**Background**

Houses with a standby generator of 8 to 24 kW need a box that connects the whole house to either the utility or the generator. We want a 200 A automatic transfer switch for the service entrance, mounted outdoors on the house wall. It is also the house's main disconnect and overcurrent protection. The generator's controller does the sensing and timing.

**Goals**

- Carry 200 A continuously at 120/240 V, 60 Hz, on two switched poles. The neutral is not switched.
- Never join the two sources.
- Stay in either position without power. Transfer at 192 to 264 V, about 50 times a year for 20 years.
- With both sources dead, let one person transfer it with no more than 25 N of hand force.
- Hold off up to four air conditioners through their 24 V, 1 A thermostat loops.
- Works cost of 450 US dollars or less, at 3,000 a year.

**Constraints**

- No larger than 850 mm high, 400 mm wide and 200 mm deep from the wall, everything included.
- 15 kg or less, so that one installer can hang it.
- Rainproof to Type 3R, for -30 to 40 °C.
- Fit for a service with 22 kA of available fault current. Insulation withstands a 6 kV impulse. The approval tests for service-entrance transfer switches apply.
- With the outer cover off, a 12 mm test finger, 80 mm long, reaches no live metal. Nobody on site can switch off the incoming utility terminals, so once wired they stay finger-safe during all other service work.
- Power terminals take copper or aluminium cable from AWG6 to 250 kcmil. Six earth conductors, AWG10 to AWG4. A removable neutral-to-earth bond.
- Rear entry for 2 inch conduit. The cover takes a padlock with a 7 mm shackle.
- The generator's controller supplies 12 V, asks for a transfer by grounding one wire, and needs fused leads from both utility lines and from one load line.

**Design reasoning**

**Two sources, one set of fingers**

The first choice is how to switch. Two 200 A breakers with an interlock and a motor drive would fit: each frame is 75 mm wide, so the pair takes 150 mm of a 400 mm box. But that buys a second 200 A breaker and a drive, and I doubt that the cost target will carry them when the generator already has its own breaker. I buy one two-pole breaker as main disconnect and build a double-throw contactor behind it. Each pole has fingers that swing between a utility contact and a generator contact. A finger can lie on one or the other, never both, so the interlock costs nothing. The gap to the open source is just over 20 mm.

The switch must stay put without power. A held coil drops out when both sources die, so a toggle spring holds the lever past centre on either side. It pulls 312 N on an arm of 6.7 mm, which gives 2.08 N m. Each finger presses with about 8.6 N at 36 mm from the shaft, so four ask for 4 x 8.6 x 0.036 = 1.24 N m. With an estimated 0.3 N m of friction, the spring has about a third in hand. One that is 2% too long and 10% too weak gives 1.66 N m, only 8% more than the 1.54 needed. So the friction must be measured before release, and the spring's tolerance narrowed if it is higher.

Two opposed solenoids throw the lever through 44 degrees. Just after the contacts part they must overcome 1.84 + 0.3 = 2.14 N m, or 103 N on the 20.8 mm arm that the leaning lever gives the plungers. I estimate 140 N from a hot coil at 192 V. Each coil is 32 ohms and takes 240 / 32 = 7.5 A. That is 1.8 kW, so it may only be pulsed: a cam on the shaft opens the coil's limit switch at the end of the throw.

For hand transfer, pushing the lever near its tip, 57 mm from the shaft, would take 2.14 / 0.057 = 38 N. That is over the limit, so a loose handle plugs into the lever. At the middle of its grip, 131 mm out, 16 N does it.

**Carrying 200 A and surviving 22 kA**

The source bars are silver-plated copper, 24 x 4 mm. At the 8.7 mm nut hole 61 mm² is left, or 3.3 A/mm². Each pole has two copper fingers, 5 x 8 mm, fed by 30 mm² braids at 3.3 A/mm². Beside the window in each finger's head the current crowds into a leg 4 mm wide, at up to 5 A/mm² over a few millimetres. I accept that in so short a neck, since over 3 mm it makes only about 0.03 W.

A 22 kA fault peaks near 46 kA. I specify a current-limiting breaker that lets through 20 kA at most, 10 kA a finger. I estimate that the pads and the current's loop then push each finger off with 60 N. Springs alone would need 4 x 60 x 0.036 = 8.6 N m from the toggle, four times what it gives, and solenoids to match. So a laminated steel yoke round each fixed contact pulls on an armature in the finger, and the pull grows with the fault. With the spring I expect 73 N of hold.

Pads are silver tin oxide, which resists welding. Brazing softens the bars' noses, so each yoke's back lies on two sloped anvils in the housing, which take the closing blow. The arc runs up the finger's horn into five steel splitters a source, ten a pole, and its gas leaves through 36 holes behind the guard.

The contactor's base, housing and carriers are pressed from BMC. A thermoset neither melts under an arc nor creeps under the terminal screws, and at 3,000 a year the press tools pay. It asks for 0.6 degrees of draft on deep walls, and 3 degrees where cavity and core shut on each other. The chute walls are flat glass-polyester laminate and are routed, so they need no tool. Bars, fingers and splitters are stamped. Lugs are sawn from aluminium bar, which is the cheap way to make a small drilled block. Like the earth and neutral bars they are tin-plated, since bare aluminium would not suit copper cable.

**A box that one person can hang**

The aluminium enclosure with its guard weighs about 5 kg and everything else about 7 kg. The same sheet in steel would weigh 5 x 7.85 / 2.68 = 14.6 kg, or 21.6 kg in all. Even 1 mm steel brings the total to over 16 kg. So it is 5052 aluminium, 1.5 mm thick with a 2.5 mm floor, cut, bent, spot welded and powder coated.

Depth decides the layout. The contactor reaches 116 mm from the rear wall, the guard stands at 118 mm, and the breaker's handle, which passes through it, reaches 144 mm. The control module is 33 mm high; in front of the contactor it would push guard, breaker and cover out by as much, past 200 mm, so it sits beside it. The breaker stands in line above the contactor, joined by two flat copper links. That leaves about 215 mm above the line lugs and 180 mm below the load lugs for bending cable.

The cover hooks 12 mm up behind the hood's lip and is held by one thumbscrew, so it needs no hinge or gasket. Behind it the guard shows only the breaker's handle and a slot for the manual one, which snaps into a holder on the guard's front. A polycarbonate shroud covers the utility lugs, and a sill on the backplate closes its slots up to the cables.

The main bought parts are the breaker, braids, limit switches, rectifiers, fuses, terminals and fasteners.

**Order of assembly**

The studs are pressed in, floor and hood are welded to the body, and the box is coated. Pads, yokes and armatures are brazed to bars and fingers. Fingers and springs are pinned into the carriers, and these are bedded in epoxy on the lever's hexagon shaft. The shaft drops into the base, and the housing, with its bars and limit switches fitted, swings shut over the fingers. The toggle spring is stretched in a jig while bracket and solenoids go on; then come the chutes. Contactor, breaker, neutral, module and control harness go on the backplate on the bench, and four nuts hold it in the box. Earth bar, neutral bond, shroud, guard, manual handle and cover follow.

**Against the brief**

- Size: met. 759 of 850 mm high, 354 of 400 mm wide, 178.5 of 200 mm deep over the padlock tab.
- Mass: met by estimate, 12 of 15 kg.
- 200 A continuous: to be tested. I estimate 55 W of loss and about 15 K of rise in the box, so up to 55 °C round the breaker. An ordinary one is calibrated at 40 °C and meant for 80% in continuous duty, 160 A. Its specification must still ask for a 100% rating at 55 °C.
- Sources never joined: met by the contacts, since no finger can touch both. That the arc is out before a finger lands on the other source is to be tested.
- Position kept without power: met. Even the weak spring's 1.66 N m exceeds the fingers' 1.24.
- Transfer at 192 to 264 V, and 1,000 transfers: missed in the relay, otherwise to be tested. At 264 V, or with a weak toggle spring, the pads may bounce once by about 0.3 mm. At 264 V a coil also takes 264 / 32 = 8.3 A, and about 10 A at -30 °C, too much for a relay contact rated for 8 A. The relay must be a type for at least 264 V and over 10 A. Parts for 250 V would fall 14 V short, so the limit switches are for 277 V, the rectifiers for 300 V and the fuses for 500 V.
- Hand force: met by calculation, 16 of 25 N, with only the cover off. With the guard off too, a source could return beside the hand, so the 9 mm handle goes in through a slot in the guard, 11.5 mm wide. Returning utility power would also fire its coil and swing the handle, so a label beside the slot calls for the main and the generator's breaker to be off before the handle goes in, and to stay off until it is out again. With both off there is no arc either, whose gas could leave by the slot.
- 22 kA: to be tested. The pads would lift at about 23 kA peak, so the rating holds only behind a breaker that limits to 20 kA.
- 6 kV impulse and approval: to be tested. I lay out the power parts for 5.5 mm of clearance, which the approval body must accept.
- Test finger with the cover off: met. The openings at the guard's foot are over 110 mm from live metal, and the handle's slot is narrower than the finger.
- Utility terminals: met for cables from 9 mm up. A cable 9 mm thick leaves 11 mm of the 20 mm slot, but past an AWG6 cable the finger would get in. So two slit, flanged rubber grommets with a 9 mm bore must come in the box; they aren't in the model yet. The installer puts one round each cable under 9 mm, in the sill's saddle, before the shroud goes on.
- Type 3R and temperature: to be tested.
- Cables and conduit: met, with 15 mm bores, for the 14.6 mm strand of 250 kcmil, in lugs tinned for copper cable, and a 62.7 mm knockout.
- Earth ways and bond: met. With six bores the removable bond would leave only five for earth conductors, so the bar has a seventh. An AWG4 bond would suit a copper service only up to 3/0, so it is AWG2, whose bare 7.4 mm strand fits that bore's 8 mm.
- Padlock: met, 8 mm hole. The floor is the weak spot: I estimate that it sags 5 mm under a 100 N pull on the lock, which leaves 12 - 5 = 7 mm of the cover behind the hood's lip.
- Controller leads and thermostat loops: missed so far, and then to be tested. The seven and eight terminals are there, but the board's relays and circuit are not part of this design. They must still be designed. Control fuses of this size seldom break more than 1,500 A; a dead short right at the board could exceed that. Each live control lead needs a class CC fuse, 600 V and 200 kA, where it leaves its power bar; room for these must be found.
- Cost: not costed, so the 450 dollars aren't shown; the parts list must be priced before release. The single breaker, the pulsed solenoids, the sawn lugs and the routed laminate serve it.

**Not yet fit for a live service**

The model that follows has neither the board's relays and circuit nor the class CC fuses. Both hold up its release. Nor does it show the two loose grommets for thin utility cables, which must be on the packing list.

design.py (build123d, millimetres) builds the pieces and their assembly, and ends with product, the parts list, where each made piece names the folder of its shop programs. Its other words: bodies: what moves as one, the first standing still; joins: how the copies of a body hold; joints: a tree, each at 0 in the pose drawn; after: joints that move first; holds_by: the pair that keeps a setting, or hand, or load; loose: taken away before the rest moves; stops: copies that meet at the end of a range; loops: pins that close a linkage; followers: pushed along until they touch; springs: their two ends; order: each copy with the way it comes from, and how far; show: about six seconds of the product at work; stands: false if it is held, hung or bolted down; mounted: what a wall, door or bench holds; comes_out: pulls right out; along: threaded on before the wire is fixed; slings: cloth or cord fast to two bodies; yearly: how many are made in a year; spec: the ratings, loads, sizes and flows of such a product; turn: leaves its place by turning; drives: what moves each axis; tools: tool points with their payload; harnesses: wires and cables with their ends, holds and runs, cut to length. Part 1 of 5:

FILE: design.py
"""200 A service-entrance automatic transfer switch in a rainproof aluminium enclosure."""

from functools import cache
from math import acos, atan2, copysign, cos, degrees, hypot, radians, sin, tan

from build123d import *


# ---------------------------------------------------------------- Enclosure: y = 0 is the outside of the rear wall
HEIGHT, HOOD_W, COVER_W, DEPTH = 759, 354, 343, 164
SHEET, BEND_R = 1.5, 1.5
BEND_OUT = SHEET + BEND_R
EDGE_BREAK = 0.3  # on the cut edges that a hand meets
EMBOSS_D, EMBOSS_H = 38, 3.5
COVER_Y = EMBOSS_H - DEPTH
FRONT_Y = COVER_Y + SHEET
WALL_END = FRONT_Y + 0.3
COVER_PLAY = 1
BODY_W = COVER_W - 2 * (SHEET + COVER_PLAY)
REAR_W, FLOOR_W = BODY_W - 4 * BEND_OUT, BODY_W - 2 * (SHEET + 0.3)
FLOOR_Z, ROOF_Z = 4, HEIGHT - SHEET
# Under cover and guard the floor sags 0.8, and 5.1 with 100 N on the padlock; the cover reaches 12 behind the hood's lip, the guard 9 behind its pins.
FLOOR_T = 2.5
FLANGE_W, FLANGE_Y = 18, (-145, -20)
CORNER_CUT_Z = 727
SPOT_X, SPOT_YS, SPOT_D, SPOT_PIT, SPOT_H = BODY_W / 2 - 11, (-32, -82, -132), 6, 6.5, 0.7
SPOTS = [(side * SPOT_X, y) for side in (-1, 1) for y in SPOT_YS]
MOUNT_W, MOUNT_H, MOUNT_Z = 267, 675, 41.5
MOUNTS = [(side * MOUNT_W / 2, MOUNT_Z + up) for side in (-1, 1) for up in (0, MOUNT_H)]
KEYHOLE_D, KEYHOLE_SLOT, KEYHOLE_L = 14, 8.5, 24
KNOCKOUT_D, KNOCKOUT_Z, KNOCKOUT_H = 62.7, 700, 0.6
HOOD_Y, HOOD_LIP = (-167, 3), 15
HOOD_GAP = 0.3  # the corners are left open, not welded shut
LIP_H, LIP_GAP = 19, 56
TAB_W, TAB_Y, TAB_R, PADLOCK_D, PADLOCK_Y = 42, -175, 4, 8, -166
COVER_H, COVER_FLANGE, COVER_CORNER, NOTCH_W, NOTCH_R = 756, 14, 4, 45, 1
NOTCH_H = FLOOR_Z + 0.3  # let go, the cover rests on the padlock tab with its hole over the nut
THUMB_X, THUMB_Z, THUMB_D, THUMB_HEAD, THUMB_NECK_D, THUMB_NECK, THUMB_L = 40, 12.5, 19, 4, 10, 9, 14
THUMB_THREAD, THUMB_RELIEF_D, THUMB_RELIEF, THUMB_EDGE, THUMB_BLEND, THUMB_HOLE = 6, 4.6, 2, 0.6, 2, 7
NAMEPLATE_W, NAMEPLATE_H, NAMEPLATE_R, NAMEPLATE_Z, NAMEPLATE_T = 150, 80, 0.5, 541, 0.25
PLATE_STUD_D, EARTH_STUD_D, GUARD_STUD_D = 6, 5, 5
CLINCH_HOLE = 8.7  # clinch nut M6
RIVET_NUT_D, RIVET_NUT_HEAD, RIVET_NUT_L, RIVET_NUT_SLEEVE = 9, 12, 12, (7, 5)  # countersunk rivet nut M6, as set

# ---------------------------------------------------------------- Inside: x to the right, y up, z out from the wall
PLATE_X, PLATE_Y, PLATE_W, PLATE_H, PLATE_R, PLATE_T, PLATE_HOLE = 26, 346.5, 273, 477, 3, 1.5, 7
SINK, SINK_W, SINK_R, SINK_BLEND = 6, 37, 14, 3
PLATE_Z = SHEET + SINK + PLATE_T
STUD_W, STUD_H = 238, 441
PLATE_STUDS = [(PLATE_X + i * STUD_W / 2, PLATE_Y + j * STUD_H / 2) for i in (-1, 1) for j in (-1, 1)]
SPARE_HOLES = {6: [(-67, 556), (8, 513)], 4: [(-98, 425), (-21, 425), (-15, 370), (-60, 117)], 3: [(-37, 415), (-73, 335), (-36, 335), (28, 158), (28, 146)]}
LEG_W, LEG_RELIEF, LEGS = 66, 3, ((361.5, 383.5), (522, 486))  # each leg: its upright, the end of its flange
COLLAR_H = 1.2

EARTH_X, EARTH_Y, EARTH_L, EARTH_W, EARTH_H = -35, 617.5, 127, 15, 14
EARTH_STUD_PITCH, EARTH_WAYS, EARTH_PITCH, EARTH_BORE, EARTH_BORE_Z = 110, 7, 14, 7, 6  # AWG10 to AWG4
BOND_BORE = 8  # the last way takes the neutral bond, AWG2
EARTH_SCREW_D, EARTH_THREAD_L, EARTH_HOLE = 8, 9.6, 5.5
EARTH_STUDS = [(EARTH_X + side * EARTH_STUD_PITCH / 2, EARTH_Y) for side in (-1, 1)]
EARTH_XS = [(k - (EARTH_WAYS - 1) / 2) * EARTH_PITCH for k in range(EARTH_WAYS)]

CABLE_BORE, LUG_SCREW_D, LUG_SCREW_L, LONG_SCREW_L = 15, 14, 16, 20  # AWG6 to 250 kcmil
LUG_POINT_R, LUG_THREAD_PAST = 8, 3.3  # tapped so far past the bore's axis that the screw's oval point all but reaches the floor
LUG_SCREW_SINK, CABLE_SINK = 16, 18
NEUTRAL_X, NEUTRAL_Y, NEUTRAL_TILT, NEUTRAL_L, NEUTRAL_W, NEUTRAL_H = -16.5, 464, 15, 115, 24, 30
NEUTRAL_WAYS, NEUTRAL_PITCH, NEUTRAL_BORE_Z = 5, 22.5, 14
NEUTRAL_XS = [(k - (NEUTRAL_WAYS - 1) / 2) * NEUTRAL_PITCH for k in range(NEUTRAL_WAYS)]
NEUTRAL_FIX, NEUTRAL_TAP = 1.5 * NEUTRAL_PITCH, (NEUTRAL_PITCH / 2, 6)
NEUTRAL_FIX_D, NEUTRAL_TAP_D, NEUTRAL_THREAD_L = 5, 4, 10.5
INSULATOR_W, INSULATOR_H, INSULATOR_REACH, INSULATOR_SEAT, INSULATOR_WALL, INSULATOR_CHEEK = 31, 29, 31, 7, 3, 4
INSULATOR_GUSSET, INSULATOR_BOSS_D, INSULATOR_HOLE = 22, 12, 5.7
INSULATOR_PLAN = (-NEUTRAL_W / 2, NEUTRAL_W / 2 + INSULATOR_WALL + 0.5)

POLES_X = 86
BREAKER_Y, BREAKER_Z, BREAKER_W, BREAKER_L = 434.5, 48, 75, 165  # 225 A frame, two poles
BREAKER_SPLIT, BREAKER_SHOULDER, BREAKER_FACE, BREAKER_FACE_L = 42, 63, 70, 102
BREAKER_PITCH, BREAKER_TERMINAL_Y, BREAKER_FIX_Y, BREAKER_FIX_SEAT = 35, 72, 63, 35
BREAKER_POLES = (-BREAKER_PITCH / 2, BREAKER_PITCH / 2)
BREAKER_TERMINALS = [(x, end * BREAKER_TERMINAL_Y) for end in (1, -1) for x in BREAKER_POLES]
BREAKER_CASE_SCREWS = [(x, y, 56) for x in (-33.5, 33.5) for y in (-55, 55)] + [(0, y, 52) for y in (-71, 71)]
TOGGLE_X, TOGGLE_Z, TOGGLE_W, TOGGLE_T, TOGGLE_DRUM, TOGGLE_L, TOGGLE_SWING = -18.5, 34, 13, 9, 36, 62, 15
ESCUTCHEON_W, ESCUTCHEON_L, ESCUTCHEON_H = 22, 52, 3
TRIP_AT, TRIP_D = (5.5, -36), 6
RECESS_W, RECESS_L, RECESS_LIP, RECESS_STEP = 18, 39, 8, 0.8
SHROUD_FIX_Y, SHROUD_END, SHROUD_WALL, SHROUD_BOSS_D, SHROUD_SEAT_D, SHROUD_HOLE = 58.5, 168, 2, 10.4, 7.2, 3.2
SHROUD_X, SHROUD_VENT, SHROUD_VENT_YS = BREAKER_W / 2 + 0.6, (23, 2), (151, 156, 161)
SHROUD_FIXINGS = [(pole, SHROUD_FIX_Y) for pole in BREAKER_POLES]
SHROUD_FOOT, SHROUD_STEP_Y, SHROUD_CABLE_W = PLATE_Z + 4 - BREAKER_Z, BREAKER_L / 2 + 0.5, 20
SILL_W, SILL_Y, SILL_T, SILL_ROOT, SILL_HOLE = 70, (129, SHROUD_END - SHROUD_WALL), 2.5, 4.2, 4.5
SILL_RIB_XS, SILL_RIB_T, SILL_RIB_L, SILL_RIB_H = (-31, 0, 31), 2.6, 22, 45
SILL_FIXINGS = [(pole, 138) for pole in BREAKER_POLES]

MODULE_X, MODULE_Y, MODULE_W, MODULE_L, MODULE_H, MODULE_WALL = -63.5, 239.5, 79, 155, 33, 2
MODULE_EAVE, MODULE_RIDGE_X, MODULE_STEP_Y = 24, -20.5, -38.5
BOARD_W, BOARD_L, BOARD_T, BOARD_Z = 73.5, 149, 1.6, 6.4
BOARD_TOP = BOARD_Z + BOARD_T
LOW_BOSSES, TALL_BOSSES = [(-31, -70), (31, -70), (-31, -42)], [(-31, 70), (31, 69)]
BOARD_HOLES, SUPPORT_HOLES, SUPPORT_HOLE_D = LOW_BOSSES + TALL_BOSSES, [(-31.5, 13.5), (26.5, -11)], 4
SUPPORT_D, SUPPORT_BARB_D, SUPPORT_BARB_H = 7, 4.8, 3
BOARD_HOLE_D, BOARD_R = 3.2, 1.5
BOSS_D, BOSS_PILOT_D, BOSS_LEAD_D, BOSS_LEAD, BOSS_TIE = 6.4, 2.5, 3.4, 8, 1.5
BOARD_SLOT, BOARD_SLOT_W = ((-34.5, -8.5), (-25, -8.5)), 1.2  # lengthens the creepage from the 12 V terminals to the mains terminals
BAY_X_END, BAY_YS, BAY_FLOOR, BAY_RIBS, BAY_LINTEL = -37, (-30.5, 62), BOARD_TOP + 0.5, (11, 16), 24.5
BAY_RIB_L, BAY_RIB_T, MODULE_CHAMFER = 12, 1.8, 0.8
WELL_X, WELL_YS, WELL_FLOOR = 20, (-39, -9), 14
VENT_XS, VENT_W = (-14, 9), 6
PULLER_Y, PULLER_XS, PULLER_W, PULLER_H, PULLER_STALKS = -91.5, (-13, 33), 11, 7, (-3, 22)
PULLER_WALL, PULLER_JAW_L, PULLER_GAP, STALK_W = 2.5, 7, 4, 3
LAMPS, LAMP_D = [(28.5, 63 - 7.4 * k) for k in range(4)], 4
TERMINAL_X, TERMINAL_PITCH, LOAD_TERMINALS_Y, CONTROL_TERMINALS_Y = -32, 5, 40, -11
FUSE_XS, FUSE_Y, FUSE_Z, FUSE_D, FUSE_GLASS_D, FUSE_L, FUSE_CAP = (-16, 0.5, 17), -53, 7, 5.2, 4.6, 20, 5  # fuse 5 x 20
FUSE_BAY, FUSE_NOTCH = (14.5, 25), (8, 10)
SPARE_FUSE_AT, SPARE_FUSE_FLOOR, SPARE_FUSE_BORE = (28.5, 22), MODULE_H - 12, 5.6
SPARE_FUSE_CREST = SPARE_FUSE_FLOOR + FUSE_CAP + 0.4
FUSE_FINGER_W, FUSE_FINGER_T, STIRRUP_W, STIRRUP_T = 2.6, 1.2, 3, 1.5
HEADER_AT, HEADER_SIZE, HEADER_H, HEADER_PITCH = (28.5, -25), (9.6, 18), 12.8, 4.2  # Mini-Fit
HEADER_NETS = ("N2", "N2F", "NEUTRAL", "126", "T1", "N1", "205", "E1")
LATCH_X, LATCH_Y, LATCH_W, LATCH_T, LATCH_BARB, LATCH_ROOT, LATCH_LEAN = 41, 53, 9, 1.6, 1, 18, 0.25
LATCH_CATCH = -PLATE_T - 0.25
LATCH_NOSE, LATCH_TIP = LATCH_CATCH - 0.5, LATCH_CATCH - 3
LATCH_SLOT = (3.2, LATCH_W + 0.6)
LATCH_SLOTS = [(MODULE_X + side * (LATCH_X + 0.1), MODULE_Y + side * LATCH_Y) for side in (-1, 1)]
KEY_SIZE, KEY_H, KEY_SLOT = (MODULE_WALL, 10), 3, (MODULE_WALL + 0.4, 10.4)  # they take side loads off the latches
KEYS = [(side * (MODULE_W - MODULE_WALL) / 2, -side * LATCH_Y) for side in (-1, 1)]
KEY_SLOTS = [(MODULE_X + x, MODULE_Y + y) for x, y in KEYS]

GUARD_Z = BREAKER_Z + BREAKER_FACE
GUARD_W, GUARD_BOTTOM, GUARD_TOP, GUARD_FLANGE, GUARD_CORNER = 333, 23, 754.5, 12, 4  # side flanges
GUARD_FOOT_W, GUARD_FOOT_END, GUARD_STUD_Z, GUARD_SLOT, GUARD_SLOT_TOP = 50, 146, 134, 6, 28
GRIP_NOTCH_X, GRIP_NOTCH_W, GRIP_NOTCH_H, GRIP_NOTCH_R, WINDOW_PLAY = 90, 76, 16, 4, 2
LINER_W, LINER_H, LINER_R, LINER_T = 104, 160, 5, 0.5
HAND_SLOT_W, HAND_SLOT_REACH = 11.5, 43  # keeps a 12 mm finger out, and lets the manual handle swing until the lever meets a coil frame
LABEL_X, LABEL_W, LABEL_H = -35, 90, 60
HOOD_PIN_X, HOOD_PIN_D, HOOD_PIN_L = 122, 5, 12
HOOD_PIN_Z = GUARD_Z + SHEET + 0.5 + HOOD_PIN_D / 2

HOLDER_X, HOLDER_Y, HOLDER_PITCH, HOLDER_AXIS = -15, 398.5, 19, 9.5
HOLDER_W, HOLDER_L, HOLDER_T, HOLDER_NECK, HOLDER_HOLE, HOLDER_SEAT_D, HOLDER_SEAT = 14, 30, 2.5, 2.4, 3.4, 6.8, 1.5
HOLDER_JAW, HOLDER_JAW_W, HOLDER_NIP, HOLDER_MOUTH, HOLDER_MOUTH_ANGLE, HOLDER_LIP = 1.5, 10, 0.4, 7.6, 50, 3.5
HOLDER_HOLES = [(0, end * HOLDER_PITCH / 2) for end in (-1, 1)]
HOLDER_TAPS = [(HOLDER_X + x, HOLDER_Y + y) for x, y in HOLDER_HOLES]  # in the guard
HANDLE_D, HANDLE_L, HANDLE_CHAMFER, GRIP_D, GRIP_L, HANDLE_TIP = 5, 135, 0.5, 9, 120, 18
GRIP_GROOVE_AT, GRIP_GROOVE_D, GRIP_GROOVE_W, HOLDER_BEAD_D, HOLDER_BEAD_W = 50, 7, 2.4, 7.2, 1.6

# ---------------------------------------------------------------- Contactor: about the middle of its poles, z = 0 on the backplate
CONTACTOR_Y, POLE_PITCH, DRAFT = 275, 32, 0.6
POLES = (-POLE_PITCH / 2, POLE_PITCH / 2)
SHAFT_Z, SWING, FINGER_GIVE = 28, 22, 5
LEAN = SWING - FINGER_GIVE
CASE_X, CASE_Y, CASE_TOP, CASE_RIM = 35, (-92, 74), 98.5, 100
CHAMBER_X, CHAMBER_Y, BAY_X, BAY_Y = 14.5, 36.2, 13.8, 38.3
SHAFT_AF, SHAFT_FACE_D, JOURNAL_D, JOURNAL_PLAY = 8, 7.4, 16, 0.35
CLIP_GROOVE_D, CLIP_GROOVE_W, CLIP_T = 6, 0.75, 0.7  # DIN 6799, size 6
HUB_END = CASE_X + 0.3
SHAFT_END, HEX_PLAY = HUB_END + 4, 0.1
THRUST_BORE, THRUST_D, THRUST_T = 10.5, 20, 2  # ISO 7089, size 10
FOOT_T, FOOT_L, FOOT_W, FOOT_R, FOOT_HOLE = 5, 18, 14, 2, 5.7
LEFT_FEET, RIGHT_FEET = [(-42.5, -81), (-42.5, 81)], [(42, -55), (42, 30)]
FEET = LEFT_FEET + RIGHT_FEET
LEFT_CASE_SCREWS, RIGHT_CASE_SCREWS = [(-40, -52), (-40, 52)], [(41.5, -14), (41.5, 14)]
CASE_SCREWS, CASE_SCREW_SEAT, CASE_SCREW_HOLE = LEFT_CASE_SCREWS + RIGHT_CASE_SCREWS, 4, 4.6
SCREW_POST, BASE_EAR_W, HOUSING_EAR_W = (14, 10), 11, 10.4
CASE_PEGS, PEG_POST, PEG_D, PEG_H, PEG_HOLE_L = [(-40.5, -34), (-40.5, 34)], (14, 7), 4, 3, 10
ANCHOR_POST_W, ANCHOR_POST_H, ANCHOR_DROP = 12, 16, 6.5
ANCHOR_WINDOW, ANCHOR_WINDOW_AT = (48, 20), (POLES_X - 54, CONTACTOR_Y)  # the toggle spring is anchored through the backplate
BARRIER_RIM_Y, LOAD_BARRIER_H, BARRIER_STEP, UTILITY_BARRIER_H = BAY_Y + 2, 48, [(-68, 58, 5), (-64, 88, 3)], 86
MOUNT_X, MOUNT_WALL, MOUNT_TOP, PILLAR_W, BUTTRESS_Y = -48, 3, 70, 10, 75.5
PILOT_D, PILOT_L = 3.4, 14  # for 4.2 tapping screws

FINGER_T, FINGER_W, FINGER_L, FINGER_PIVOT, FINGER_OFFSET = 5, 8, 42, 13, 4.75
FINGER_EYE, FINGER_HEEL, FINGER_NECK, HEAD_W, HORN_FROM, HORN_R = 8.6, 2, 12.5, 14, 31, 2
FINGER_TAIL, TAIL_W, TAIL_DROP = 17, 5, (5.5, 13.5)
FINGER_XS = [pole + side * FINGER_OFFSET for pole in POLES for side in (-1, 1)]
PAD_AT, PAD_T, MOVING_PAD_L, FIXED_PAD_W, FIXED_PAD_L = 23, 1.5, 7, 15, 7.5
CARRIER_W, CARRIER_WEB, CARRIER_WALL, CARRIER_COVER_T = 14.8, 4.2, 2.5, 1.5
FINGER_PIN_D, FINGER_PIN_L, FINGER_PIN_HEAD, FINGER_HOLE, FINGER_BORE = 3, 20, (5, 1), 3.1, 3.2
FINGER_GRIP, PIN_GROOVE_D, PIN_GROOVE_W, PIN_CLIP_T = CARRIER_W + 2 * CARRIER_COVER_T, 2.3, 0.65, 0.6  # DIN 6799, size 2.3
PIN_GROOVE_AT = FINGER_GRIP + 0.1
# Each spring is wider than its finger and is caught, preloaded, in windows beside it, so that the idle one does not push back.
SPRING_AT, SPRING_SEAT, SPRING_WINDOW, SPRING_D, SPRING_WIRE, SPRING_COILS, SPRING_FREE = 8, 12.5, 6.2, 8, 0.9, 3, 11.9
SPRING_ROOM = SPRING_SEAT - FINGER_W / 2
SPRING_LOADED = SPRING_ROOM - (SPRING_AT + SPRING_D / 2) * tan(radians(FINGER_GIVE))

# A fault current magnetises a steel yoke round each fixed contact, which pulls on an armature in each finger.
# The breaker cuts the 46 kA peak of a 22 kA fault to 20 kA. Yoke and spring then hold a finger with 73 N, against 39 N from the pads and 21 N from the current's loop.
# The pads would lift at 23 kA peak, so that no breaker which lets more through may be fitted.
ARMATURE_T, ARMATURE_X, ARMATURE_HEAD, ARMATURE_EDGE, ARMATURE_ALONG = 6, (0.2, 13), 16, 1, (16.5, 31)
CLAMP_W, CLAMP_BACK, CLAMP_STEP, CLAMP_RELIEF, CLAMP_ALONG = 27, 6, 2, 2, (ARMATURE_ALONG[0], 29.5)
SHIELD_T, SHIELD_PLAY, SHIELD_BARB, SHIELD_NOSE = 1, 0.2, 1, 1.8
NOSE_W, NOSE_ROOT = 16, 35
ANVIL_GAP, ANVIL_Y, ANVIL_TOP = 13, 30, 60
RUNNER_W, RUNNER_T, RUNNER_HEEL, RUNNER_TOP = 14, 1.5, 37.5, 88

BAR_W, BAR_T, BAR_TOP, BAR_END, BAR_LUG_Y, BAR_SCREW_D, SHELF_T = 24, 4, 68, 62, 49.5, 4, 5.6
CLAMP_FACE = HEAD_W / 2 + 2 * PAD_T
CLAMP_HEEL = CLAMP_FACE + BAR_T + CLAMP_RELIEF + CLAMP_BACK
BAR_LEDGE, BAR_PLAY = 3.5, 0.4  # each bar lies between two ledges, which take the torque of its lug's screw
LOAD_TOP, LOAD_Y, LOAD_LUG_Y = 19, (-91, -27), -78.5
BAR_FIX = [(-7.5, -6.5), (7.5, -6.5)]  # from each lug's middle, y outward; the screws' tips keep the lug from turning
BAR_SCREW_HOLE, NUT_SLOT_W, NUT_SLOT_L = 4.5, 12, 14
BRAID_W, BRAID_T, BRAID_END_T, BRAID_LAP, BRAID_R = 12, 5, 3, 10, 12  # 30 mm2: half copper where it flexes, pressed solid at the ends
BRAID_OFFSET, BRAID_SAG_Z, BRAID_RISE_YS = 6.25, 6, (-10, -18)
BRAID_XS = [pole + side * BRAID_OFFSET for pole in POLES for side in (-1, 1)]
BASE_FLOOR, LOAD_SHELF_END = 3, -33
LUG_W, LUG_H, LUG_BORE_Z, LUG_SEAT, LUG_SEAT_D, LUG_HOLE, LUG_PIT_D, LUG_PIT = 22, 28, 13.5, 2, 11, 6.4, 4.3, 4.2
LINE_LUG_L, LINE_LUG_Z, LINE_LUG_REACH, LINE_BORE_L, TONGUE_T, TONGUE_END, TONGUE_HOLE = 24, (-13, 18), 23, 22, 6, 9, 8.4
LINK_W, LINK_T, LINK_END, LINK_R = 20, 5, 10, 2.5
LINK_SPAN = BREAKER_Y - BREAKER_TERMINAL_Y - CONTACTOR_Y - BAR_LUG_Y
LINK_SKEW = (BREAKER_PITCH - POLE_PITCH) / 2
LINK_HOLES = {8.4: (LINK_SKEW / 2, LINK_SPAN / 2), 6.4: (-LINK_SKEW / 2, -LINK_SPAN / 2)}
BREAKER_PAD = PLATE_Z + BAR_TOP - BREAKER_Z
BLADE_W, BLADE_T = 6.3, 0.8  # push-on tab 6.3 x 0.8
SENSE_X, SENSE_FROM, SENSE_L = 8, 5.5, 17
LINK_TAB_D, LINK_TAB_Y, LINK_TAB_H = 14, 11, 13
PUSH_ON, BOND_D = 6, 9.6
TIE_MOUNT_AT, TIE_MOUNT_TILT, TRUNK_D = (16, 224), 18, 6.5  # behind the lower coil, it keeps the harness out of the linkage
TIE_MOUNT_W, TIE_MOUNT_T, TIE_SADDLE_W, TIE_MOUNT_H, TIE_SLOT = 19, 1.8, 9, 4.6, (4, 1.6)

LAMINATE, ROUTED_R, BRAZE_GAP = 1.5, 0.8, 0.1
ARC_COVER_W, ARC_COVER_L, ARC_COVER_NOTCH, ARC_COVER_PLAY = 63.6, 74, (1.2, 4.5), 0.2
VENT_D, VENT_PITCH, VENT_ROWS, VENT_Y = 3.5, 7, 3, 17
CHUTE_W, CHUTE_L, CHUTE_END_Y, CHUTE_TOP, TENON_Z = 24, 71, 32.5, CASE_TOP - 0.4, (82, 90)
TENON_PLAY, MORTISE_L, STAKE_T, STAKE_LAP = 0.2, 9.1, 0.5, 1
SPLITTERS, SPLITTER_PITCH, SPLITTER_T, SPLITTER_Z = 5, 4, 1.5, (74, 96)  # one stack
THROAT_W, THROAT_Z, THROAT_PEAK = 17, SHAFT_Z + FINGER_PIVOT + FINGER_L + 1, 5  # the notch that the horns sweep through
# Each pole has a stack for either source, under its own vents and clear of the steel clip that spans both poles.
SPLITTER_YS = [end * VENT_Y + (k - (SPLITTERS - 1) / 2) * SPLITTER_PITCH for end in (-1, 1) for k in range(SPLITTERS)]
RUNNER_Y = SPLITTER_YS[-1] + SPLITTER_PITCH
CLIP_W, CLIP_STRIP, CLIP_R, CLIP_LOOP, CLIP_PRELOAD = 5, 0.5, 2, (6, 6.5), 4
CLIP_CATCH_Z, CLIP_END_Z, CLIP_EYE_W, CLIP_EYE_Z = 84, 81, 2.2, (83.8, 88)
BARB_W, BARB_H, BARB_L, CLIP_WINDOW, CLIP_GROOVE_END = 1.8, 0.8, 3.5, (3, 5), 79.5

SOLENOID_X, SOLENOID_Z, SOLENOID_Y = -80, 49, 28.5
YOKE_L, YOKE_T, YOKE_R, YOKE_WEB_W, YOKE_EYE, YOKE_SCREW_HOLE = 56, 3, 25, 44, 18.2, 5.3
YOKE_TAP_D, YOKE_TAP_R = 4, 19
YOKE_TAPS = [(-YOKE_TAP_R, 0), (0, -YOKE_TAP_R), (0, YOKE_TAP_R)]
EAR_Y, EAR_Z, EAR_W, EAR_HOLE = 28, 36.5, 11, 4.5
YOKE_BACK = MOUNT_X - SOLENOID_X
# The plunger's flat end enters a stout cup: it is pulled hardest while it lifts the toggle, and with a tenth of that past centre.
CORE_D, CORE_BORE, CORE_L, CORE_FLOOR, CORE_SCREW_D = 26, 17, 25.5, 6, 5
# Plungers and lever reach the buffer with 0.45 J, and stop in 1.3 with 480 N, or in 1.5 at 264 V; the lever would meet the coil frame only after 1.8.
BUFFER_D, BUFFER_BORE, BUFFER_T = 15, 5, 5
CORE_Z, CORE_DEPTH = YOKE_L - YOKE_T - CORE_L, CORE_L - CORE_FLOOR
GUIDE_D, GUIDE_BORE, GUIDE_Z = 18, 16, (1, CORE_Z)
BOBBIN_D, BOBBIN_FLANGE, BOBBIN_FLAT_W, BOBBIN_TAPER, BOBBIN_Z = 50, 2.2, 20, 0.6, (YOKE_T + 0.1, YOKE_L - YOKE_T - 0.1)
BOBBIN_HUBS, BOBBIN_STEP = (22, 29), (CORE_Z - 4, CORE_Z - 1)
WINDING_D, WINDING_Z, WINDING_R, WRAP_T = 47, (7.8, 43.3), 0.8, 0.5
RECTIFIER_W, RECTIFIER_H, RECTIFIER_Y, RECTIFIER_Z = 26, 6.5, (15, 25), WINDING_Z[1] + BOBBIN_FLANGE
RECTIFIER_TAB_X, RECTIFIER_TAB_Z, SOLDER_LUG_W, SOLDER_EYE = 5, 1.5, 2.8, 1
LEAD_D, LEAD_X, LEAD_END_Y, LEAD_SLOT, LEAD_SUNK, LEAD_PROUD = 0.8, 16, 23, 1.2, 0.9, 2.5
LEAD_ROOTS = [(LEAD_X, 1), (-LEAD_X, 16)]  # the winding's start, at the hub, and its finish
PLUNGER_D, PLUNGER_NECK_D, PLUNGER_NECK, PLUNGER_PIN = 15.8, 12, (6, 18), 12
PLUNGER_PIN_D, EDGE = 4, 0.5
DRIVE_R, DRIVE_PIN_D = 22, 6
THROW = DRIVE_R * sin(radians(SWING))
PLUNGER_TIP = SOLENOID_Y + CORE_Z + CORE_DEPTH - BUFFER_T - THROW
CHANNEL_T, CHANNEL_FOOT, CHANNEL_EAVE, CHANNEL_RIDGE, CHANNEL_RIB_W = 1.2, -9.5, 8.5, 10.8, 6
CHANNEL_X, CHANNEL_L, CHANNEL_ROOF_L, CHANNEL_FOOT_L = (PLUNGER_NECK_D + 0.2 + CHANNEL_T) / 2, 34, 24, 14
CHEEK_T, CHEEK_L, INNER_CHEEK_X, CHEEK_HEX = 3, 59, -54.2, SHAFT_AF + BRAZE_GAP
CHEEK_W, CHEEK_HUB_D, CHEEK_KNEE = 14, 18, DRIVE_R + 4
SOCKET_W, SOCKET_T, SOCKET_Z, SOCKET_BORE, SOCKET_BORE_X, SOCKET_DEPTH = 14.5, 9, (50, 64), HANDLE_D + 0.2, 2, 11
OUTER_CHEEK_X = INNER_CHEEK_X - SOCKET_W - CHEEK_T
LEVER_X = INNER_CHEEK_X - SOCKET_W / 2
SPRING_PIN_R, SPRING_PIN_D, TOGGLE_PIN_L = 44, 5, 20
ANCHOR_Z, ANCHOR_L, ANCHOR_HOLE, ANCHOR_SEAT_D, ANCHOR_D, ANCHOR_COLLAR, ANCHOR_GROOVE_W = -1, 34, 6, 6.03, 5.9, (8, 1.5), 3.2
# Inside its hooks the toggle spring is 65.5 long free and 76.7 fitted. It pulls 312 N at rest and 348 N on centre, where its hooks bear 1170 MPa.
TOGGLE_SPRING_D, TOGGLE_WIRE, TOGGLE_COILS, TOGGLE_FREE = 14, 2.8, 16, 65.5
SPRING_RUN = (SPRING_PIN_R * sin(radians(SWING)), SHAFT_Z + SPRING_PIN_R * cos(radians(SWING)) - ANCHOR_Z)
HOOK = (SPRING_PIN_D + TOGGLE_WIRE) / 2
TOGGLE_SPRING_L = hypot(*SPRING_RUN) + 2 * HOOK  # to the middle of the hooks' wire
BRACKET_T, BRACKET_W, BRACKET_H, BRACKET_SCREW_X, BRACKET_SLOT = 2, 26, SHAFT_Z + 8, -93, (5.5, 3)
BRACKET_X, BRACKET_KNEE, BRACKET_ARM_Z, BRACKET_R = OUTER_CHEEK_X - 0.3 - BRACKET_T, 9, 24, 1
BRACKET_EAR_X, BRACKET_EAR_Z, BRACKET_ARM_Y = SOLENOID_X - 6, SOLENOID_Z - YOKE_TAP_R, 20
BRACKET_TONGUE_W, BRACKET_TONGUE_GAP, BRACKET_WINDOW_X = 2 * (ANCHOR_Z + ANCHOR_DROP), 2, BRACKET_X - 2.7
BUSH_BORE, BUSH_D, BUSH_L = DRIVE_PIN_D + 0.06, 8, 4

LIMIT_X, LIMIT_Y, LIMIT_Z = -42.6, 19.2, 50
LIMIT_T, LIMIT_W, LIMIT_L, LIMIT_HOLE_D, LIMIT_HOLES = 10.3, 15.9, 27.8, 3.1, [(2.8, 25), (13.1, 2.8)]  # miniature snap-action switch, holes at 10.3 x 22.2
LIMIT_TAB_W, LIMIT_TAB_T, LIMIT_TAB_END, LIMIT_TAB_YS = 4.8, 0.5, LIMIT_L + 9, (5.5, 12.5)  # push-on tab 4.8 x 0.5
LIMIT_COMMON_Y, LIMIT_COMMON_Z = 19.2, (8, 26)
LIMIT_HINGE, LIMIT_SWING, LIMIT_LEVER_L, LIMIT_LEVER_W, LIMIT_LEVER_T = (1.5, 19.5), 14, 28, 4.2, 0.4
BUTTON_AT, BUTTON_W, BUTTON_L = 7, 2.8, 5
LIMIT_SEAT = LIMIT_X + LIMIT_T / 2
LIMIT_SCREWS, LIMIT_PEGS = ([(side * (LIMIT_Y + y), LIMIT_Z + z) for side in (1, -1)] for y, z in LIMIT_HOLES)
LIMIT_BOSS_D, LIMIT_PEG_L, LIMIT_PILOT_D, LIMIT_PILOT_L = 6.5, 6, 2.5, 6.2
LIMIT_BAY_Y, LIMIT_BAY_Z = 44, (42, 90)
FILM_W, FILM_H, FILM_T, FILM_R, FILM_AT = 16, 35, 0.25, 1, (35.8, 60.5)
CAM_R, CAM_ANGLE, CAM_NOSE, CAM_T, CAM_HUB_D, CAM_ROOT = 22, 22.5, 3, 3, 13, 9  # leaves the lever 13.9 from the far hole; it trips at 15.2
LIMIT_LEVER_Y = CAM_R * sin(radians(SWING + CAM_ANGLE)) + CAM_NOSE + LIMIT_LEVER_T / 2 - LIMIT_Y - LIMIT_HINGE[0]

BLEND, SMALL_BLEND = 0.8, 0.6  # inside corners of the mouldings
SHUT_OFF = 3  # the draft of a moulding's edges along which cavity and core shut on each other

# Metric threads
PITCH = {3: 0.5, 4: 0.7, 5: 0.8, 6: 1, 8: 1.25, 14: 2}
TAP_DRILL, TAP_LEAD = {3: 2.5, 4: 3.3, 5: 4.2, 8: 6.8, 14: 12}, 2

# Screw heads: across, high
PAN = {2.9: (5.5, 2.4), 3: (5.6, 2.4), 4: (8, 3.1), 4.2: (8, 3.5), 5: (9.5, 3.7)}
CAP = {6: (10, 6), 8: (13, 8)}
BUTTON = {4: (7.6, 2.2), 5: (9.5, 2.75), 6: (10.5, 3.3)}
HEXAGON = {4: (7, 2.8)}
HEX_KEY = {CAP[6]: 5, CAP[8]: 6, BUTTON[4]: 2.5, BUTTON[5]: 3, BUTTON[6]: 4}

# Serrated conical washers, as pressed flat: bore, across, thick
CONICAL = {4: (4.1, 8, 0.8), 5: (5.1, 10, 1), 6: (6.1, 12, 1.2), 8: (8.2, 16, 1.4)}  # NF E 25-511, narrow
SAFETY_WASHER = (6.4, 10, 0.7)  # type S, size 6


# ---------------------------------------------------------------- Sketches and features
def rect(x0, x1, y0, y1, r=0):
    with BuildSketch() as sketch:
        with Locations(((x0 + x1) / 2, (y0 + y1) / 2)):
            Rectangle(abs(x1 - x0), abs(y1 - y0))
        if r:
            fillet(sketch.vertices(), r)
    return sketch.sketch


def rects(w, h, places=((0, 0),), r=0):
    with BuildSketch() as sketch:
        for x, y in places:
            add(rect(x - w / 2, x + w / 2, y - h / 2, y + h / 2, r))
    return sketch.sketch


def discs(d, places=((0, 0),)):
    with BuildSketch() as sketch:
        with Locations(*places):
            Circle(d / 2)
    return sketch.sketch


def obround(start, end, w):
    with BuildSketch() as sketch:
        SlotCenterPoint((Vector(start) + Vector(end)) / 2, end, w)
    return sketch.sketch


def hexagon(across_flats):
    with BuildSketch() as sketch:
        RegularPolygon(across_flats / 2, 6, major_radius=False)
    return sketch.sketch


def outline(*corners):
    """A polygon through (x, y), or (x, y, radius) where the corner is rounded."""
    if sum(a[0] * b[1] - a[1] * b[0] for a, b in zip(corners, corners[1:] + corners[:1])) < 0:
        corners = corners[::-1]
    with BuildSketch() as sketch:
        Polygon(*[corner[:2] for corner in corners], align=None)
        for x, y, radius in (corner for corner in corners if len(corner) == 3):
            fillet(sketch.vertices().sort_by_distance((x, y, 0))[0], radius)
    return sketch.sketch


def both_sides(*corners):
    """The corners of a right half, followed by their mirror images."""
    return (*corners, *[(-x, *rest) for x, *rest in corners[::-1] if x])


def folded(middle, t=SHEET, r=BEND_R):
    """The section of a sheet of thickness t that is bent along a middle line, with the inside radius r."""
    points = [Vector(p) for p in middle]
    ways = [(b - a).normalized() for a, b in zip(points, points[1:])]
    sides = []
    for side in (1, -1):
        corners = []
        for point, before, after in zip(points, ways[:1] + ways, ways + ways[-1:]):
            corner = point + Vector(0, 0, side).cross(before + after) * (t / 2 / (1 + before.dot(after)))
            turn = side * before.cross(after).Z
            corners.append((corner.X, corner.Y, r if turn > 0 else r + t) if abs(turn) > 1e-6 else (corner.X, corner.Y))
        sides += corners[::side]
    return outline(*sides)


def pad(sketch, start, end, along="z", draft=0, mode=Mode.ADD):
    """Extrudes a sketch from start to end, narrowing by the draft. Along x the sketch is (y, z), along y it is (x, z)."""
    plane, way = {"x": (Plane.YZ, 1), "y": (Plane.XZ, -1), "z": (Plane.XY, 1)}[along]
    with BuildPart() as feature:
        extrude(sketch, amount=abs(end - start), dir=(0, 0, 1), taper=draft)
        if way * (end - start) < 0:
            mirror(about=Plane.XY, mode=Mode.REPLACE)
    add(plane.offset(way * start).location * feature.part, mode=mode)


def pocket(sketch, start, end, along="z", draft=0):
    pad(sketch, start, end, along, draft, Mode.SUBTRACT)


def trim(sketch, start, end, along="z"):
    pad(sketch, start, end, along, mode=Mode.INTERSECT)


def sharp_edges(builder, where=lambda edge: True, inside=False):
    """The outside corners of what is built so far, or its inside corners."""
    solid, corners = builder.part, []
    faces = [(face, face.edges()) for face in solid.faces()]
    for edge in filter(where, solid.edges()):
        middle = edge.position_at(0.5)
        normals = [face.normal_at(middle) for face, edges in faces if edge in edges]
        if len(normals) == 2 and normals[0].dot(normals[1]) < 0.95 and solid.is_inside(middle + (normals[0] - normals[1]) * 0.05) == inside:
            corners.append(edge)
    return corners


def blend(builder, r, where=lambda edge: True, inside=True):
    fillet(sharp_edges(builder, where, inside), r)


def break_edges(builder, where=lambda edge: True):
    """Chamfers the cut edges of a sheet on both of its faces."""
    chamfer([edge for edge in sharp_edges(builder, where) if edge.length > 1.1 * SHEET], EDGE_BREAK)


def above(z):
    return lambda edge: all(end.Z > z - 0.1 for end in edge.vertices())


def turned(*corners, mode=Mode.ADD):
    """Revolves a profile of (radius, z) about the z axis."""
    revolve(Plane.XZ * outline(*corners), Axis.Z, mode=mode)


def countersink(d, hole, places, face, inward, along="z"):
    pocket(discs(d, places), face, face + inward * (d - hole) / 2, along, draft=45)


def tube(d, bore, start, end):
    with BuildPart() as piece:
        pad(discs(d), start, end)
        pocket(discs(bore), start, end)
    return piece.part


def on_finger(across, along):
    """The (y, z) in the contactor of a point on a finger that lies on the utility contact."""
    swing, lean = radians(SWING), radians(LEAN)
    return (FINGER_PIVOT * sin(swing) + along * sin(lean) + across * cos(lean),
            SHAFT_Z + FINGER_PIVOT * cos(swing) + along * cos(lean) - across * sin(lean))


def bar_screws(x, y):
    return [(x + dx, y + dy * copysign(1, y)) for dx, dy in BAR_FIX]

# ---------------------------------------------------------------- Enclosure
def make_body():
    """Rear and side walls in one sheet, with flanges for hood and floor; the rear wall turns in under the floor as a ledge."""
    x, t = (BODY_W - SHEET) / 2, SHEET / 2
    ledge = FLOOR_Z - FLOOR_T - t
    with BuildPart() as body:
        pad(folded([(-x, WALL_END), (-x, -t), (x, -t), (x, WALL_END)]), FLOOR_Z + BEND_OUT, ROOF_Z - BEND_OUT)
        pad(folded([(-t, ROOF_Z), (-t, ledge), (-FLANGE_W, ledge)]), -REAR_W / 2, REAR_W / 2, "x")
        pocket(outline((WALL_END, CORNER_CUT_Z), (FLANGE_Y[0], ROOF_Z - BEND_OUT), (WALL_END, ROOF_Z)), -BODY_W, BODY_W, "x")
        for z, inward in ((FLOOR_Z, 1), (ROOF_Z, -1)):
            for side in (-1, 1):
                middle = [(side * x, z + inward * BEND_OUT * 2), (side * x, z + inward * t), (side * (BODY_W / 2 - FLANGE_W), z + inward * t)]
                pad(folded(middle), *FLANGE_Y, "y")
            pad(discs(SPOT_PIT, SPOTS), z + inward * SHEET, z + inward * (SHEET + SPOT_H))
            pocket(discs(SPOT_PIT, SPOTS), z, z + inward * SPOT_H)
        break_edges(body, lambda edge: edge.geom_type == GeomType.LINE and edge.length > FLANGE_W)
        pad(discs(EMBOSS_D + 2 * EMBOSS_H, MOUNTS), 0, EMBOSS_H, "y", draft=45)
        pocket(discs(EMBOSS_D + 2 * EMBOSS_H, MOUNTS), -SHEET, EMBOSS_H - SHEET, "y", draft=45)
        for mx, mz in MOUNTS:
            eye, top = (mx, mz - (KEYHOLE_L - KEYHOLE_D) / 2), (mx, mz + (KEYHOLE_L - KEYHOLE_SLOT) / 2)
            pocket(discs(KEYHOLE_D, [eye]), 0, EMBOSS_H, "y")
            pocket(obround(eye, top, KEYHOLE_SLOT), 0, EMBOSS_H, "y")
        pad(discs(KNOCKOUT_D, [(0, KNOCKOUT_Z)]), 0, KNOCKOUT_H, "y")
        pocket(discs(KNOCKOUT_D, [(0, KNOCKOUT_Z)]), -SHEET, KNOCKOUT_H - SHEET, "y")
        pocket(discs(PLATE_STUD_D, PLATE_STUDS), -SHEET, 0, "y")
        pocket(discs(EARTH_STUD_D, EARTH_STUDS), -SHEET, 0, "y")
    return body.part


def make_hood():
    """A tray with four lips; the side lips run on to close the corners."""
    (front, rear), t = HOOD_Y, SHEET / 2
    x, top, edge, relief = HOOD_W / 2, HEIGHT - t, HEIGHT - HOOD_LIP, BEND_OUT + HOOD_GAP
    with BuildPart() as hood:
        pad(folded([(t - x, edge), (t - x, top), (x - t, top), (x - t, edge)]), front + relief, rear - relief, "y")
        pad(folded([(front + t, edge), (front + t, top), (rear - t, top), (rear - t, edge)]), relief - x, x - relief, "x")
        for side in (-1, 1):
            pad(rect(side * x, side * (x - SHEET), front, rear), edge, HEIGHT - relief)
        pad(rects(HOOD_W - 2 * (SHEET + HOOD_GAP), SHEET, [(0, front + t), (0, rear - t)]), edge, HEIGHT - relief)
        break_edges(hood, lambda cut: cut.center().Z < edge + t or abs(cut.center().X) > x - t and cut.length > HOOD_LIP / 2)
        pad(discs(SPOT_D, SPOTS), ROOF_Z, ROOF_Z - SPOT_H)
        pocket(discs(SPOT_D, SPOTS), HEIGHT, HEIGHT - SPOT_H)
    return hood.part


def make_floor():
    """The floor with its parted front lip and the padlock tab."""
    x, t, under, root = FLOOR_W / 2, FLOOR_T / 2, FLOOR_Z - FLOOR_T, FRONT_Y + 2 * FLOOR_T
    with BuildPart() as floor:
        pad(outline(*both_sides((x, -BEND_OUT), (x, root), (TAB_W / 2, root), (TAB_W / 2, TAB_Y, TAB_R))), under, FLOOR_Z)
        lip = folded([(root + BEND_OUT, under + t), (FRONT_Y + t, under + t), (FRONT_Y + t, under + LIP_H)], FLOOR_T, FLOOR_T)
        for side in (-1, 1):
            pad(lip, side * LIP_GAP / 2, side * x, "x")
        pad(discs(SPOT_D, SPOTS), FLOOR_Z, FLOOR_Z + SPOT_H)
        pocket(discs(SPOT_D, SPOTS), under, under + SPOT_H)
        pocket(discs(PADLOCK_D, [(0, PADLOCK_Y)]), under, FLOOR_Z)
        pocket(discs(GUARD_STUD_D, [(0, -GUARD_STUD_Z)]), under, FLOOR_Z)
        pocket(discs(RIVET_NUT_D, [(THUMB_X, THUMB_Z)]), FRONT_Y, FRONT_Y + FLOOR_T, "y")
        countersink(RIVET_NUT_HEAD, RIVET_NUT_D, [(THUMB_X, THUMB_Z)], FRONT_Y, 1, "y")
    return floor.part


def make_cover():
    x, face, edge = (COVER_W - SHEET) / 2, COVER_Y + SHEET / 2, COVER_Y + COVER_FLANGE
    with BuildPart() as cover:
        pad(folded([(-x, edge), (-x, face), (x, face), (x, edge)]), 0, COVER_H)
        fillet(cover.edges().filter_by(Axis.X).group_by(Axis.Y)[-1], COVER_CORNER)
        break_edges(cover)
        pocket(rects(NOTCH_W, 2 * NOTCH_H, r=NOTCH_R), COVER_Y, FRONT_Y, "y")
        pocket(discs(THUMB_HOLE, [(THUMB_X, THUMB_Z)]), COVER_Y, FRONT_Y, "y")
    return cover.part


def make_nameplate():
    with BuildPart() as nameplate:
        pad(rects(NAMEPLATE_W, NAMEPLATE_H, r=NAMEPLATE_R), 0, NAMEPLATE_T)
    return nameplate.part


def make_thumbscrew():
    """M6, with a knurled head; the neck's shoulder clamps the cover."""
    head, neck, top, edge = THUMB_D / 2, THUMB_NECK_D / 2, THUMB_NECK + THUMB_HEAD, THUMB_EDGE
    crest, root = THUMB_THREAD / 2, THUMB_RELIEF_D / 2
    with BuildPart() as screw:
        turned((0, -THUMB_L), (root, -THUMB_L), (crest, crest - root - THUMB_L), (crest, -THUMB_RELIEF), (root, -THUMB_RELIEF), (root, 0), (neck, 0),
               (neck, THUMB_NECK, THUMB_BLEND), (head - edge, THUMB_NECK), (head, THUMB_NECK + edge), (head, top - edge), (head - edge, top), (0, top))
    return screw.part


def guard_openings():
    """Two notches for the fingers, the window for the breaker's handle, and the slot for the manual handle."""
    hand_x = POLES_X + LEVER_X + SOCKET_BORE_X
    with BuildSketch() as sketch:
        add(rects(GRIP_NOTCH_W, 2 * GRIP_NOTCH_H, [(side * GRIP_NOTCH_X, GUARD_BOTTOM) for side in (-1, 1)], r=GRIP_NOTCH_R))
        add(rects(ESCUTCHEON_W + 2 * WINDOW_PLAY, ESCUTCHEON_L + 2 * WINDOW_PLAY, [(POLES_X + TOGGLE_X, BREAKER_Y)], r=WINDOW_PLAY))
        add(obround((hand_x, CONTACTOR_Y - HAND_SLOT_REACH), (hand_x, CONTACTOR_Y + HAND_SLOT_REACH), HAND_SLOT_W))
    return sketch.sketch


def make_guard_panel():
    """The dead front: it shows only the breaker's handle and a slot for the manual one, and stands on a slotted foot under a wing nut."""
    x, face, foot = (GUARD_W - SHEET) / 2, GUARD_Z + SHEET / 2, FLOOR_Z + SHEET / 2
    with BuildPart() as guard:
        pad(folded([(-x, face - GUARD_FLANGE), (-x, face), (x, face), (x, face - GUARD_FLANGE)]), GUARD_BOTTOM, GUARD_TOP, "y")
        fillet(guard.edges().filter_by(Axis.X).group_by(Axis.Z)[0], GUARD_CORNER)
        pad(folded([(GUARD_BOTTOM, face), (foot, face), (foot, GUARD_FOOT_END)]), -GUARD_FOOT_W / 2, GUARD_FOOT_W / 2, "x")
        fillet(guard.edges().filter_by(Axis.Y).group_by(Axis.Z)[-1], GUARD_CORNER)
        pocket(guard_openings(), GUARD_Z, GUARD_Z + SHEET)
        pocket(obround((0, GUARD_Z), (0, GUARD_STUD_Z), GUARD_SLOT), FLOOR_Z, GUARD_BOTTOM, "y")
        pocket(obround((0, GUARD_BOTTOM - GUARD_SLOT), (0, GUARD_SLOT_TOP), GUARD_SLOT), GUARD_Z, GUARD_Z + SHEET)
        pad(discs(3 + SHEET, HOLDER_TAPS), GUARD_Z, GUARD_Z - COLLAR_H)
        pocket(discs(3, HOLDER_TAPS), GUARD_Z + SHEET, GUARD_Z - COLLAR_H)
    return guard.part


def make_guard_liner():
    """Insulates the guard from the arc vents, and from the lugs' screws if it is pushed in"""
    with BuildPart() as liner:
        pad(rects(LINER_W, LINER_H, r=LINER_R), 0, LINER_T)
    return liner.part


def make_guard_label():
    """Calls for the main and the generator's breaker to be off before the manual handle goes in, and until it is out again"""
    with BuildPart() as label:
        pad(rects(LABEL_W, LABEL_H, r=NAMEPLATE_R), 0, NAMEPLATE_T)
    return label.part


# ---------------------------------------------------------------- Backplate, earth and neutral
def insulator_feet():
    tilt = radians(NEUTRAL_TILT)
    dx, dy = NEUTRAL_FIX * cos(tilt) + INSULATOR_REACH * sin(tilt), NEUTRAL_FIX * sin(tilt) - INSULATOR_REACH * cos(tilt)
    return [(NEUTRAL_X + side * dx, NEUTRAL_Y + side * dy) for side in (-1, 1)]


def backplate_collars():
    """The tapped collars: thread, height of the face above the plate's, places."""
    contactor = [(POLES_X + x, CONTACTOR_Y + y) for x, y in FEET + [(BRACKET_SCREW_X, 0)]]
    return [(5, 0, contactor + insulator_feet()),
            (4, BREAKER_Z - PLATE_Z, [(POLES_X, BREAKER_Y + end * BREAKER_FIX_Y) for end in (-1, 1)]),
            (4, 0, [(POLES_X + x, BREAKER_Y + y) for x, y in SILL_FIXINGS])]


def under_backplate(depth):
    """All that lies below a level in the backplate's sheet, which steps down at each corner."""
    grow, corners = depth * tan(radians(45 / 2)), [(PLATE_X + i * PLATE_W / 2, PLATE_Y + j * PLATE_H / 2) for i in (-1, 1) for j in (-1, 1)]
    with BuildPart() as block:
        pad(rects(PLATE_W + SINK_W, PLATE_H + SINK_W, [(PLATE_X, PLATE_Y)]), -depth, -SINK_W)
        pocket(rects(2 * (SINK_W + grow), 2 * (SINK_W + grow), corners, r=SINK_R + grow), -depth, -depth - SINK, draft=45)
        slopes = block.faces().filter_by(lambda face: 0.5 < face.normal_at().Z < 0.9)
        foot, *_, brink = slopes.edges().group_by(Axis.Z)
        fillet(brink, SINK_BLEND + PLATE_T - depth)
        fillet(foot, SINK_BLEND + depth)
    return block.part


def backplate_sheet():
    """Stands on four sunken corners; two legs cut from it carry the breaker. z = 0 is its face."""
    t, seat = PLATE_T / 2, BREAKER_Z - PLATE_Z
    low, high = LEGS[0][0] - BEND_R - t, LEGS[1][0] + BEND_R + t
    with BuildPart() as plate:
        add(under_backplate(0))
        add(under_backplate(PLATE_T), mode=Mode.SUBTRACT)
        trim(rects(PLATE_W, PLATE_H, [(PLATE_X, PLATE_Y)], r=PLATE_R), 0, -PLATE_Z)
        pocket(rect(POLES_X - LEG_W / 2, POLES_X + LEG_W / 2, low, high), 0, -PLATE_T)
        for side in (-1, 1):
            x = POLES_X + side * (LEG_W + LEG_RELIEF) / 2
            pocket(obround((x, low - LEG_RELIEF), (x, high + LEG_RELIEF), LEG_RELIEF), 0, -PLATE_T)
        for root, (upright, end) in zip((low - 1, high + 1), LEGS):
            pad(folded([(root, -t), (upright, -t), (upright, seat - t), (end, seat - t)], PLATE_T), POLES_X - LEG_W / 2, POLES_X + LEG_W / 2, "x")
        for thread, z, places in backplate_collars():
            pad(discs(thread + PLATE_T, places), z - PLATE_T, z - PLATE_T - COLLAR_H)
            pocket(discs(TAP_DRILL[thread], places), z, z - PLATE_T - COLLAR_H)
    return plate.part


def make_backplate():
    with BuildPart() as plate:
        add(backplate_sheet())
        for thread, z, places in backplate_collars():
            pocket(discs(thread, places), z, z - PLATE_T - COLLAR_H)
        pocket(discs(PLATE_HOLE, PLATE_STUDS), 0, -PLATE_Z)
        for d, places in SPARE_HOLES.items():
            pocket(discs(d, places), 0, -PLATE_T)
        pocket(rects(*LATCH_SLOT, LATCH_SLOTS), 0, -PLATE_T)
        pocket(rects(*KEY_SLOT, KEY_SLOTS), 0, -PLATE_T)
        pocket(rects(*ANCHOR_WINDOW, [ANCHOR_WINDOW_AT]), 0, -PLATE_T)
    return plate.part


def make_earth_bar():
    with BuildPart() as bar:
        pad(rects(EARTH_L, EARTH_W), 0, EARTH_H)
        pocket(discs(EARTH_BORE, [(x, EARTH_BORE_Z) for x in EARTH_XS[:-1]]), -EARTH_W, EARTH_W, "y")
        pocket(discs(BOND_BORE, [(EARTH_XS[-1], EARTH_BORE_Z)]), -EARTH_W, EARTH_W, "y")
        pocket(discs(EARTH_SCREW_D, [(x, 0) for x in EARTH_XS]), EARTH_H, EARTH_H - EARTH_THREAD_L)
        pocket(discs(TAP_DRILL[EARTH_SCREW_D], [(x, 0) for x in EARTH_XS]), EARTH_H, EARTH_H - EARTH_THREAD_L - TAP_LEAD)
        pocket(discs(EARTH_HOLE, [(side * EARTH_STUD_PITCH / 2, 0) for side in (-1, 1)]), 0, EARTH_H)
    return bar.part


def lug_screw_holes(places, top, bore_z):
    pocket(discs(TAP_DRILL[LUG_SCREW_D], places), top, bore_z - LUG_THREAD_PAST - TAP_LEAD)
    pocket(discs(LUG_SCREW_D, places), top, bore_z - LUG_THREAD_PAST)
    countersink(LUG_SCREW_SINK, LUG_SCREW_D, places, top, -1)
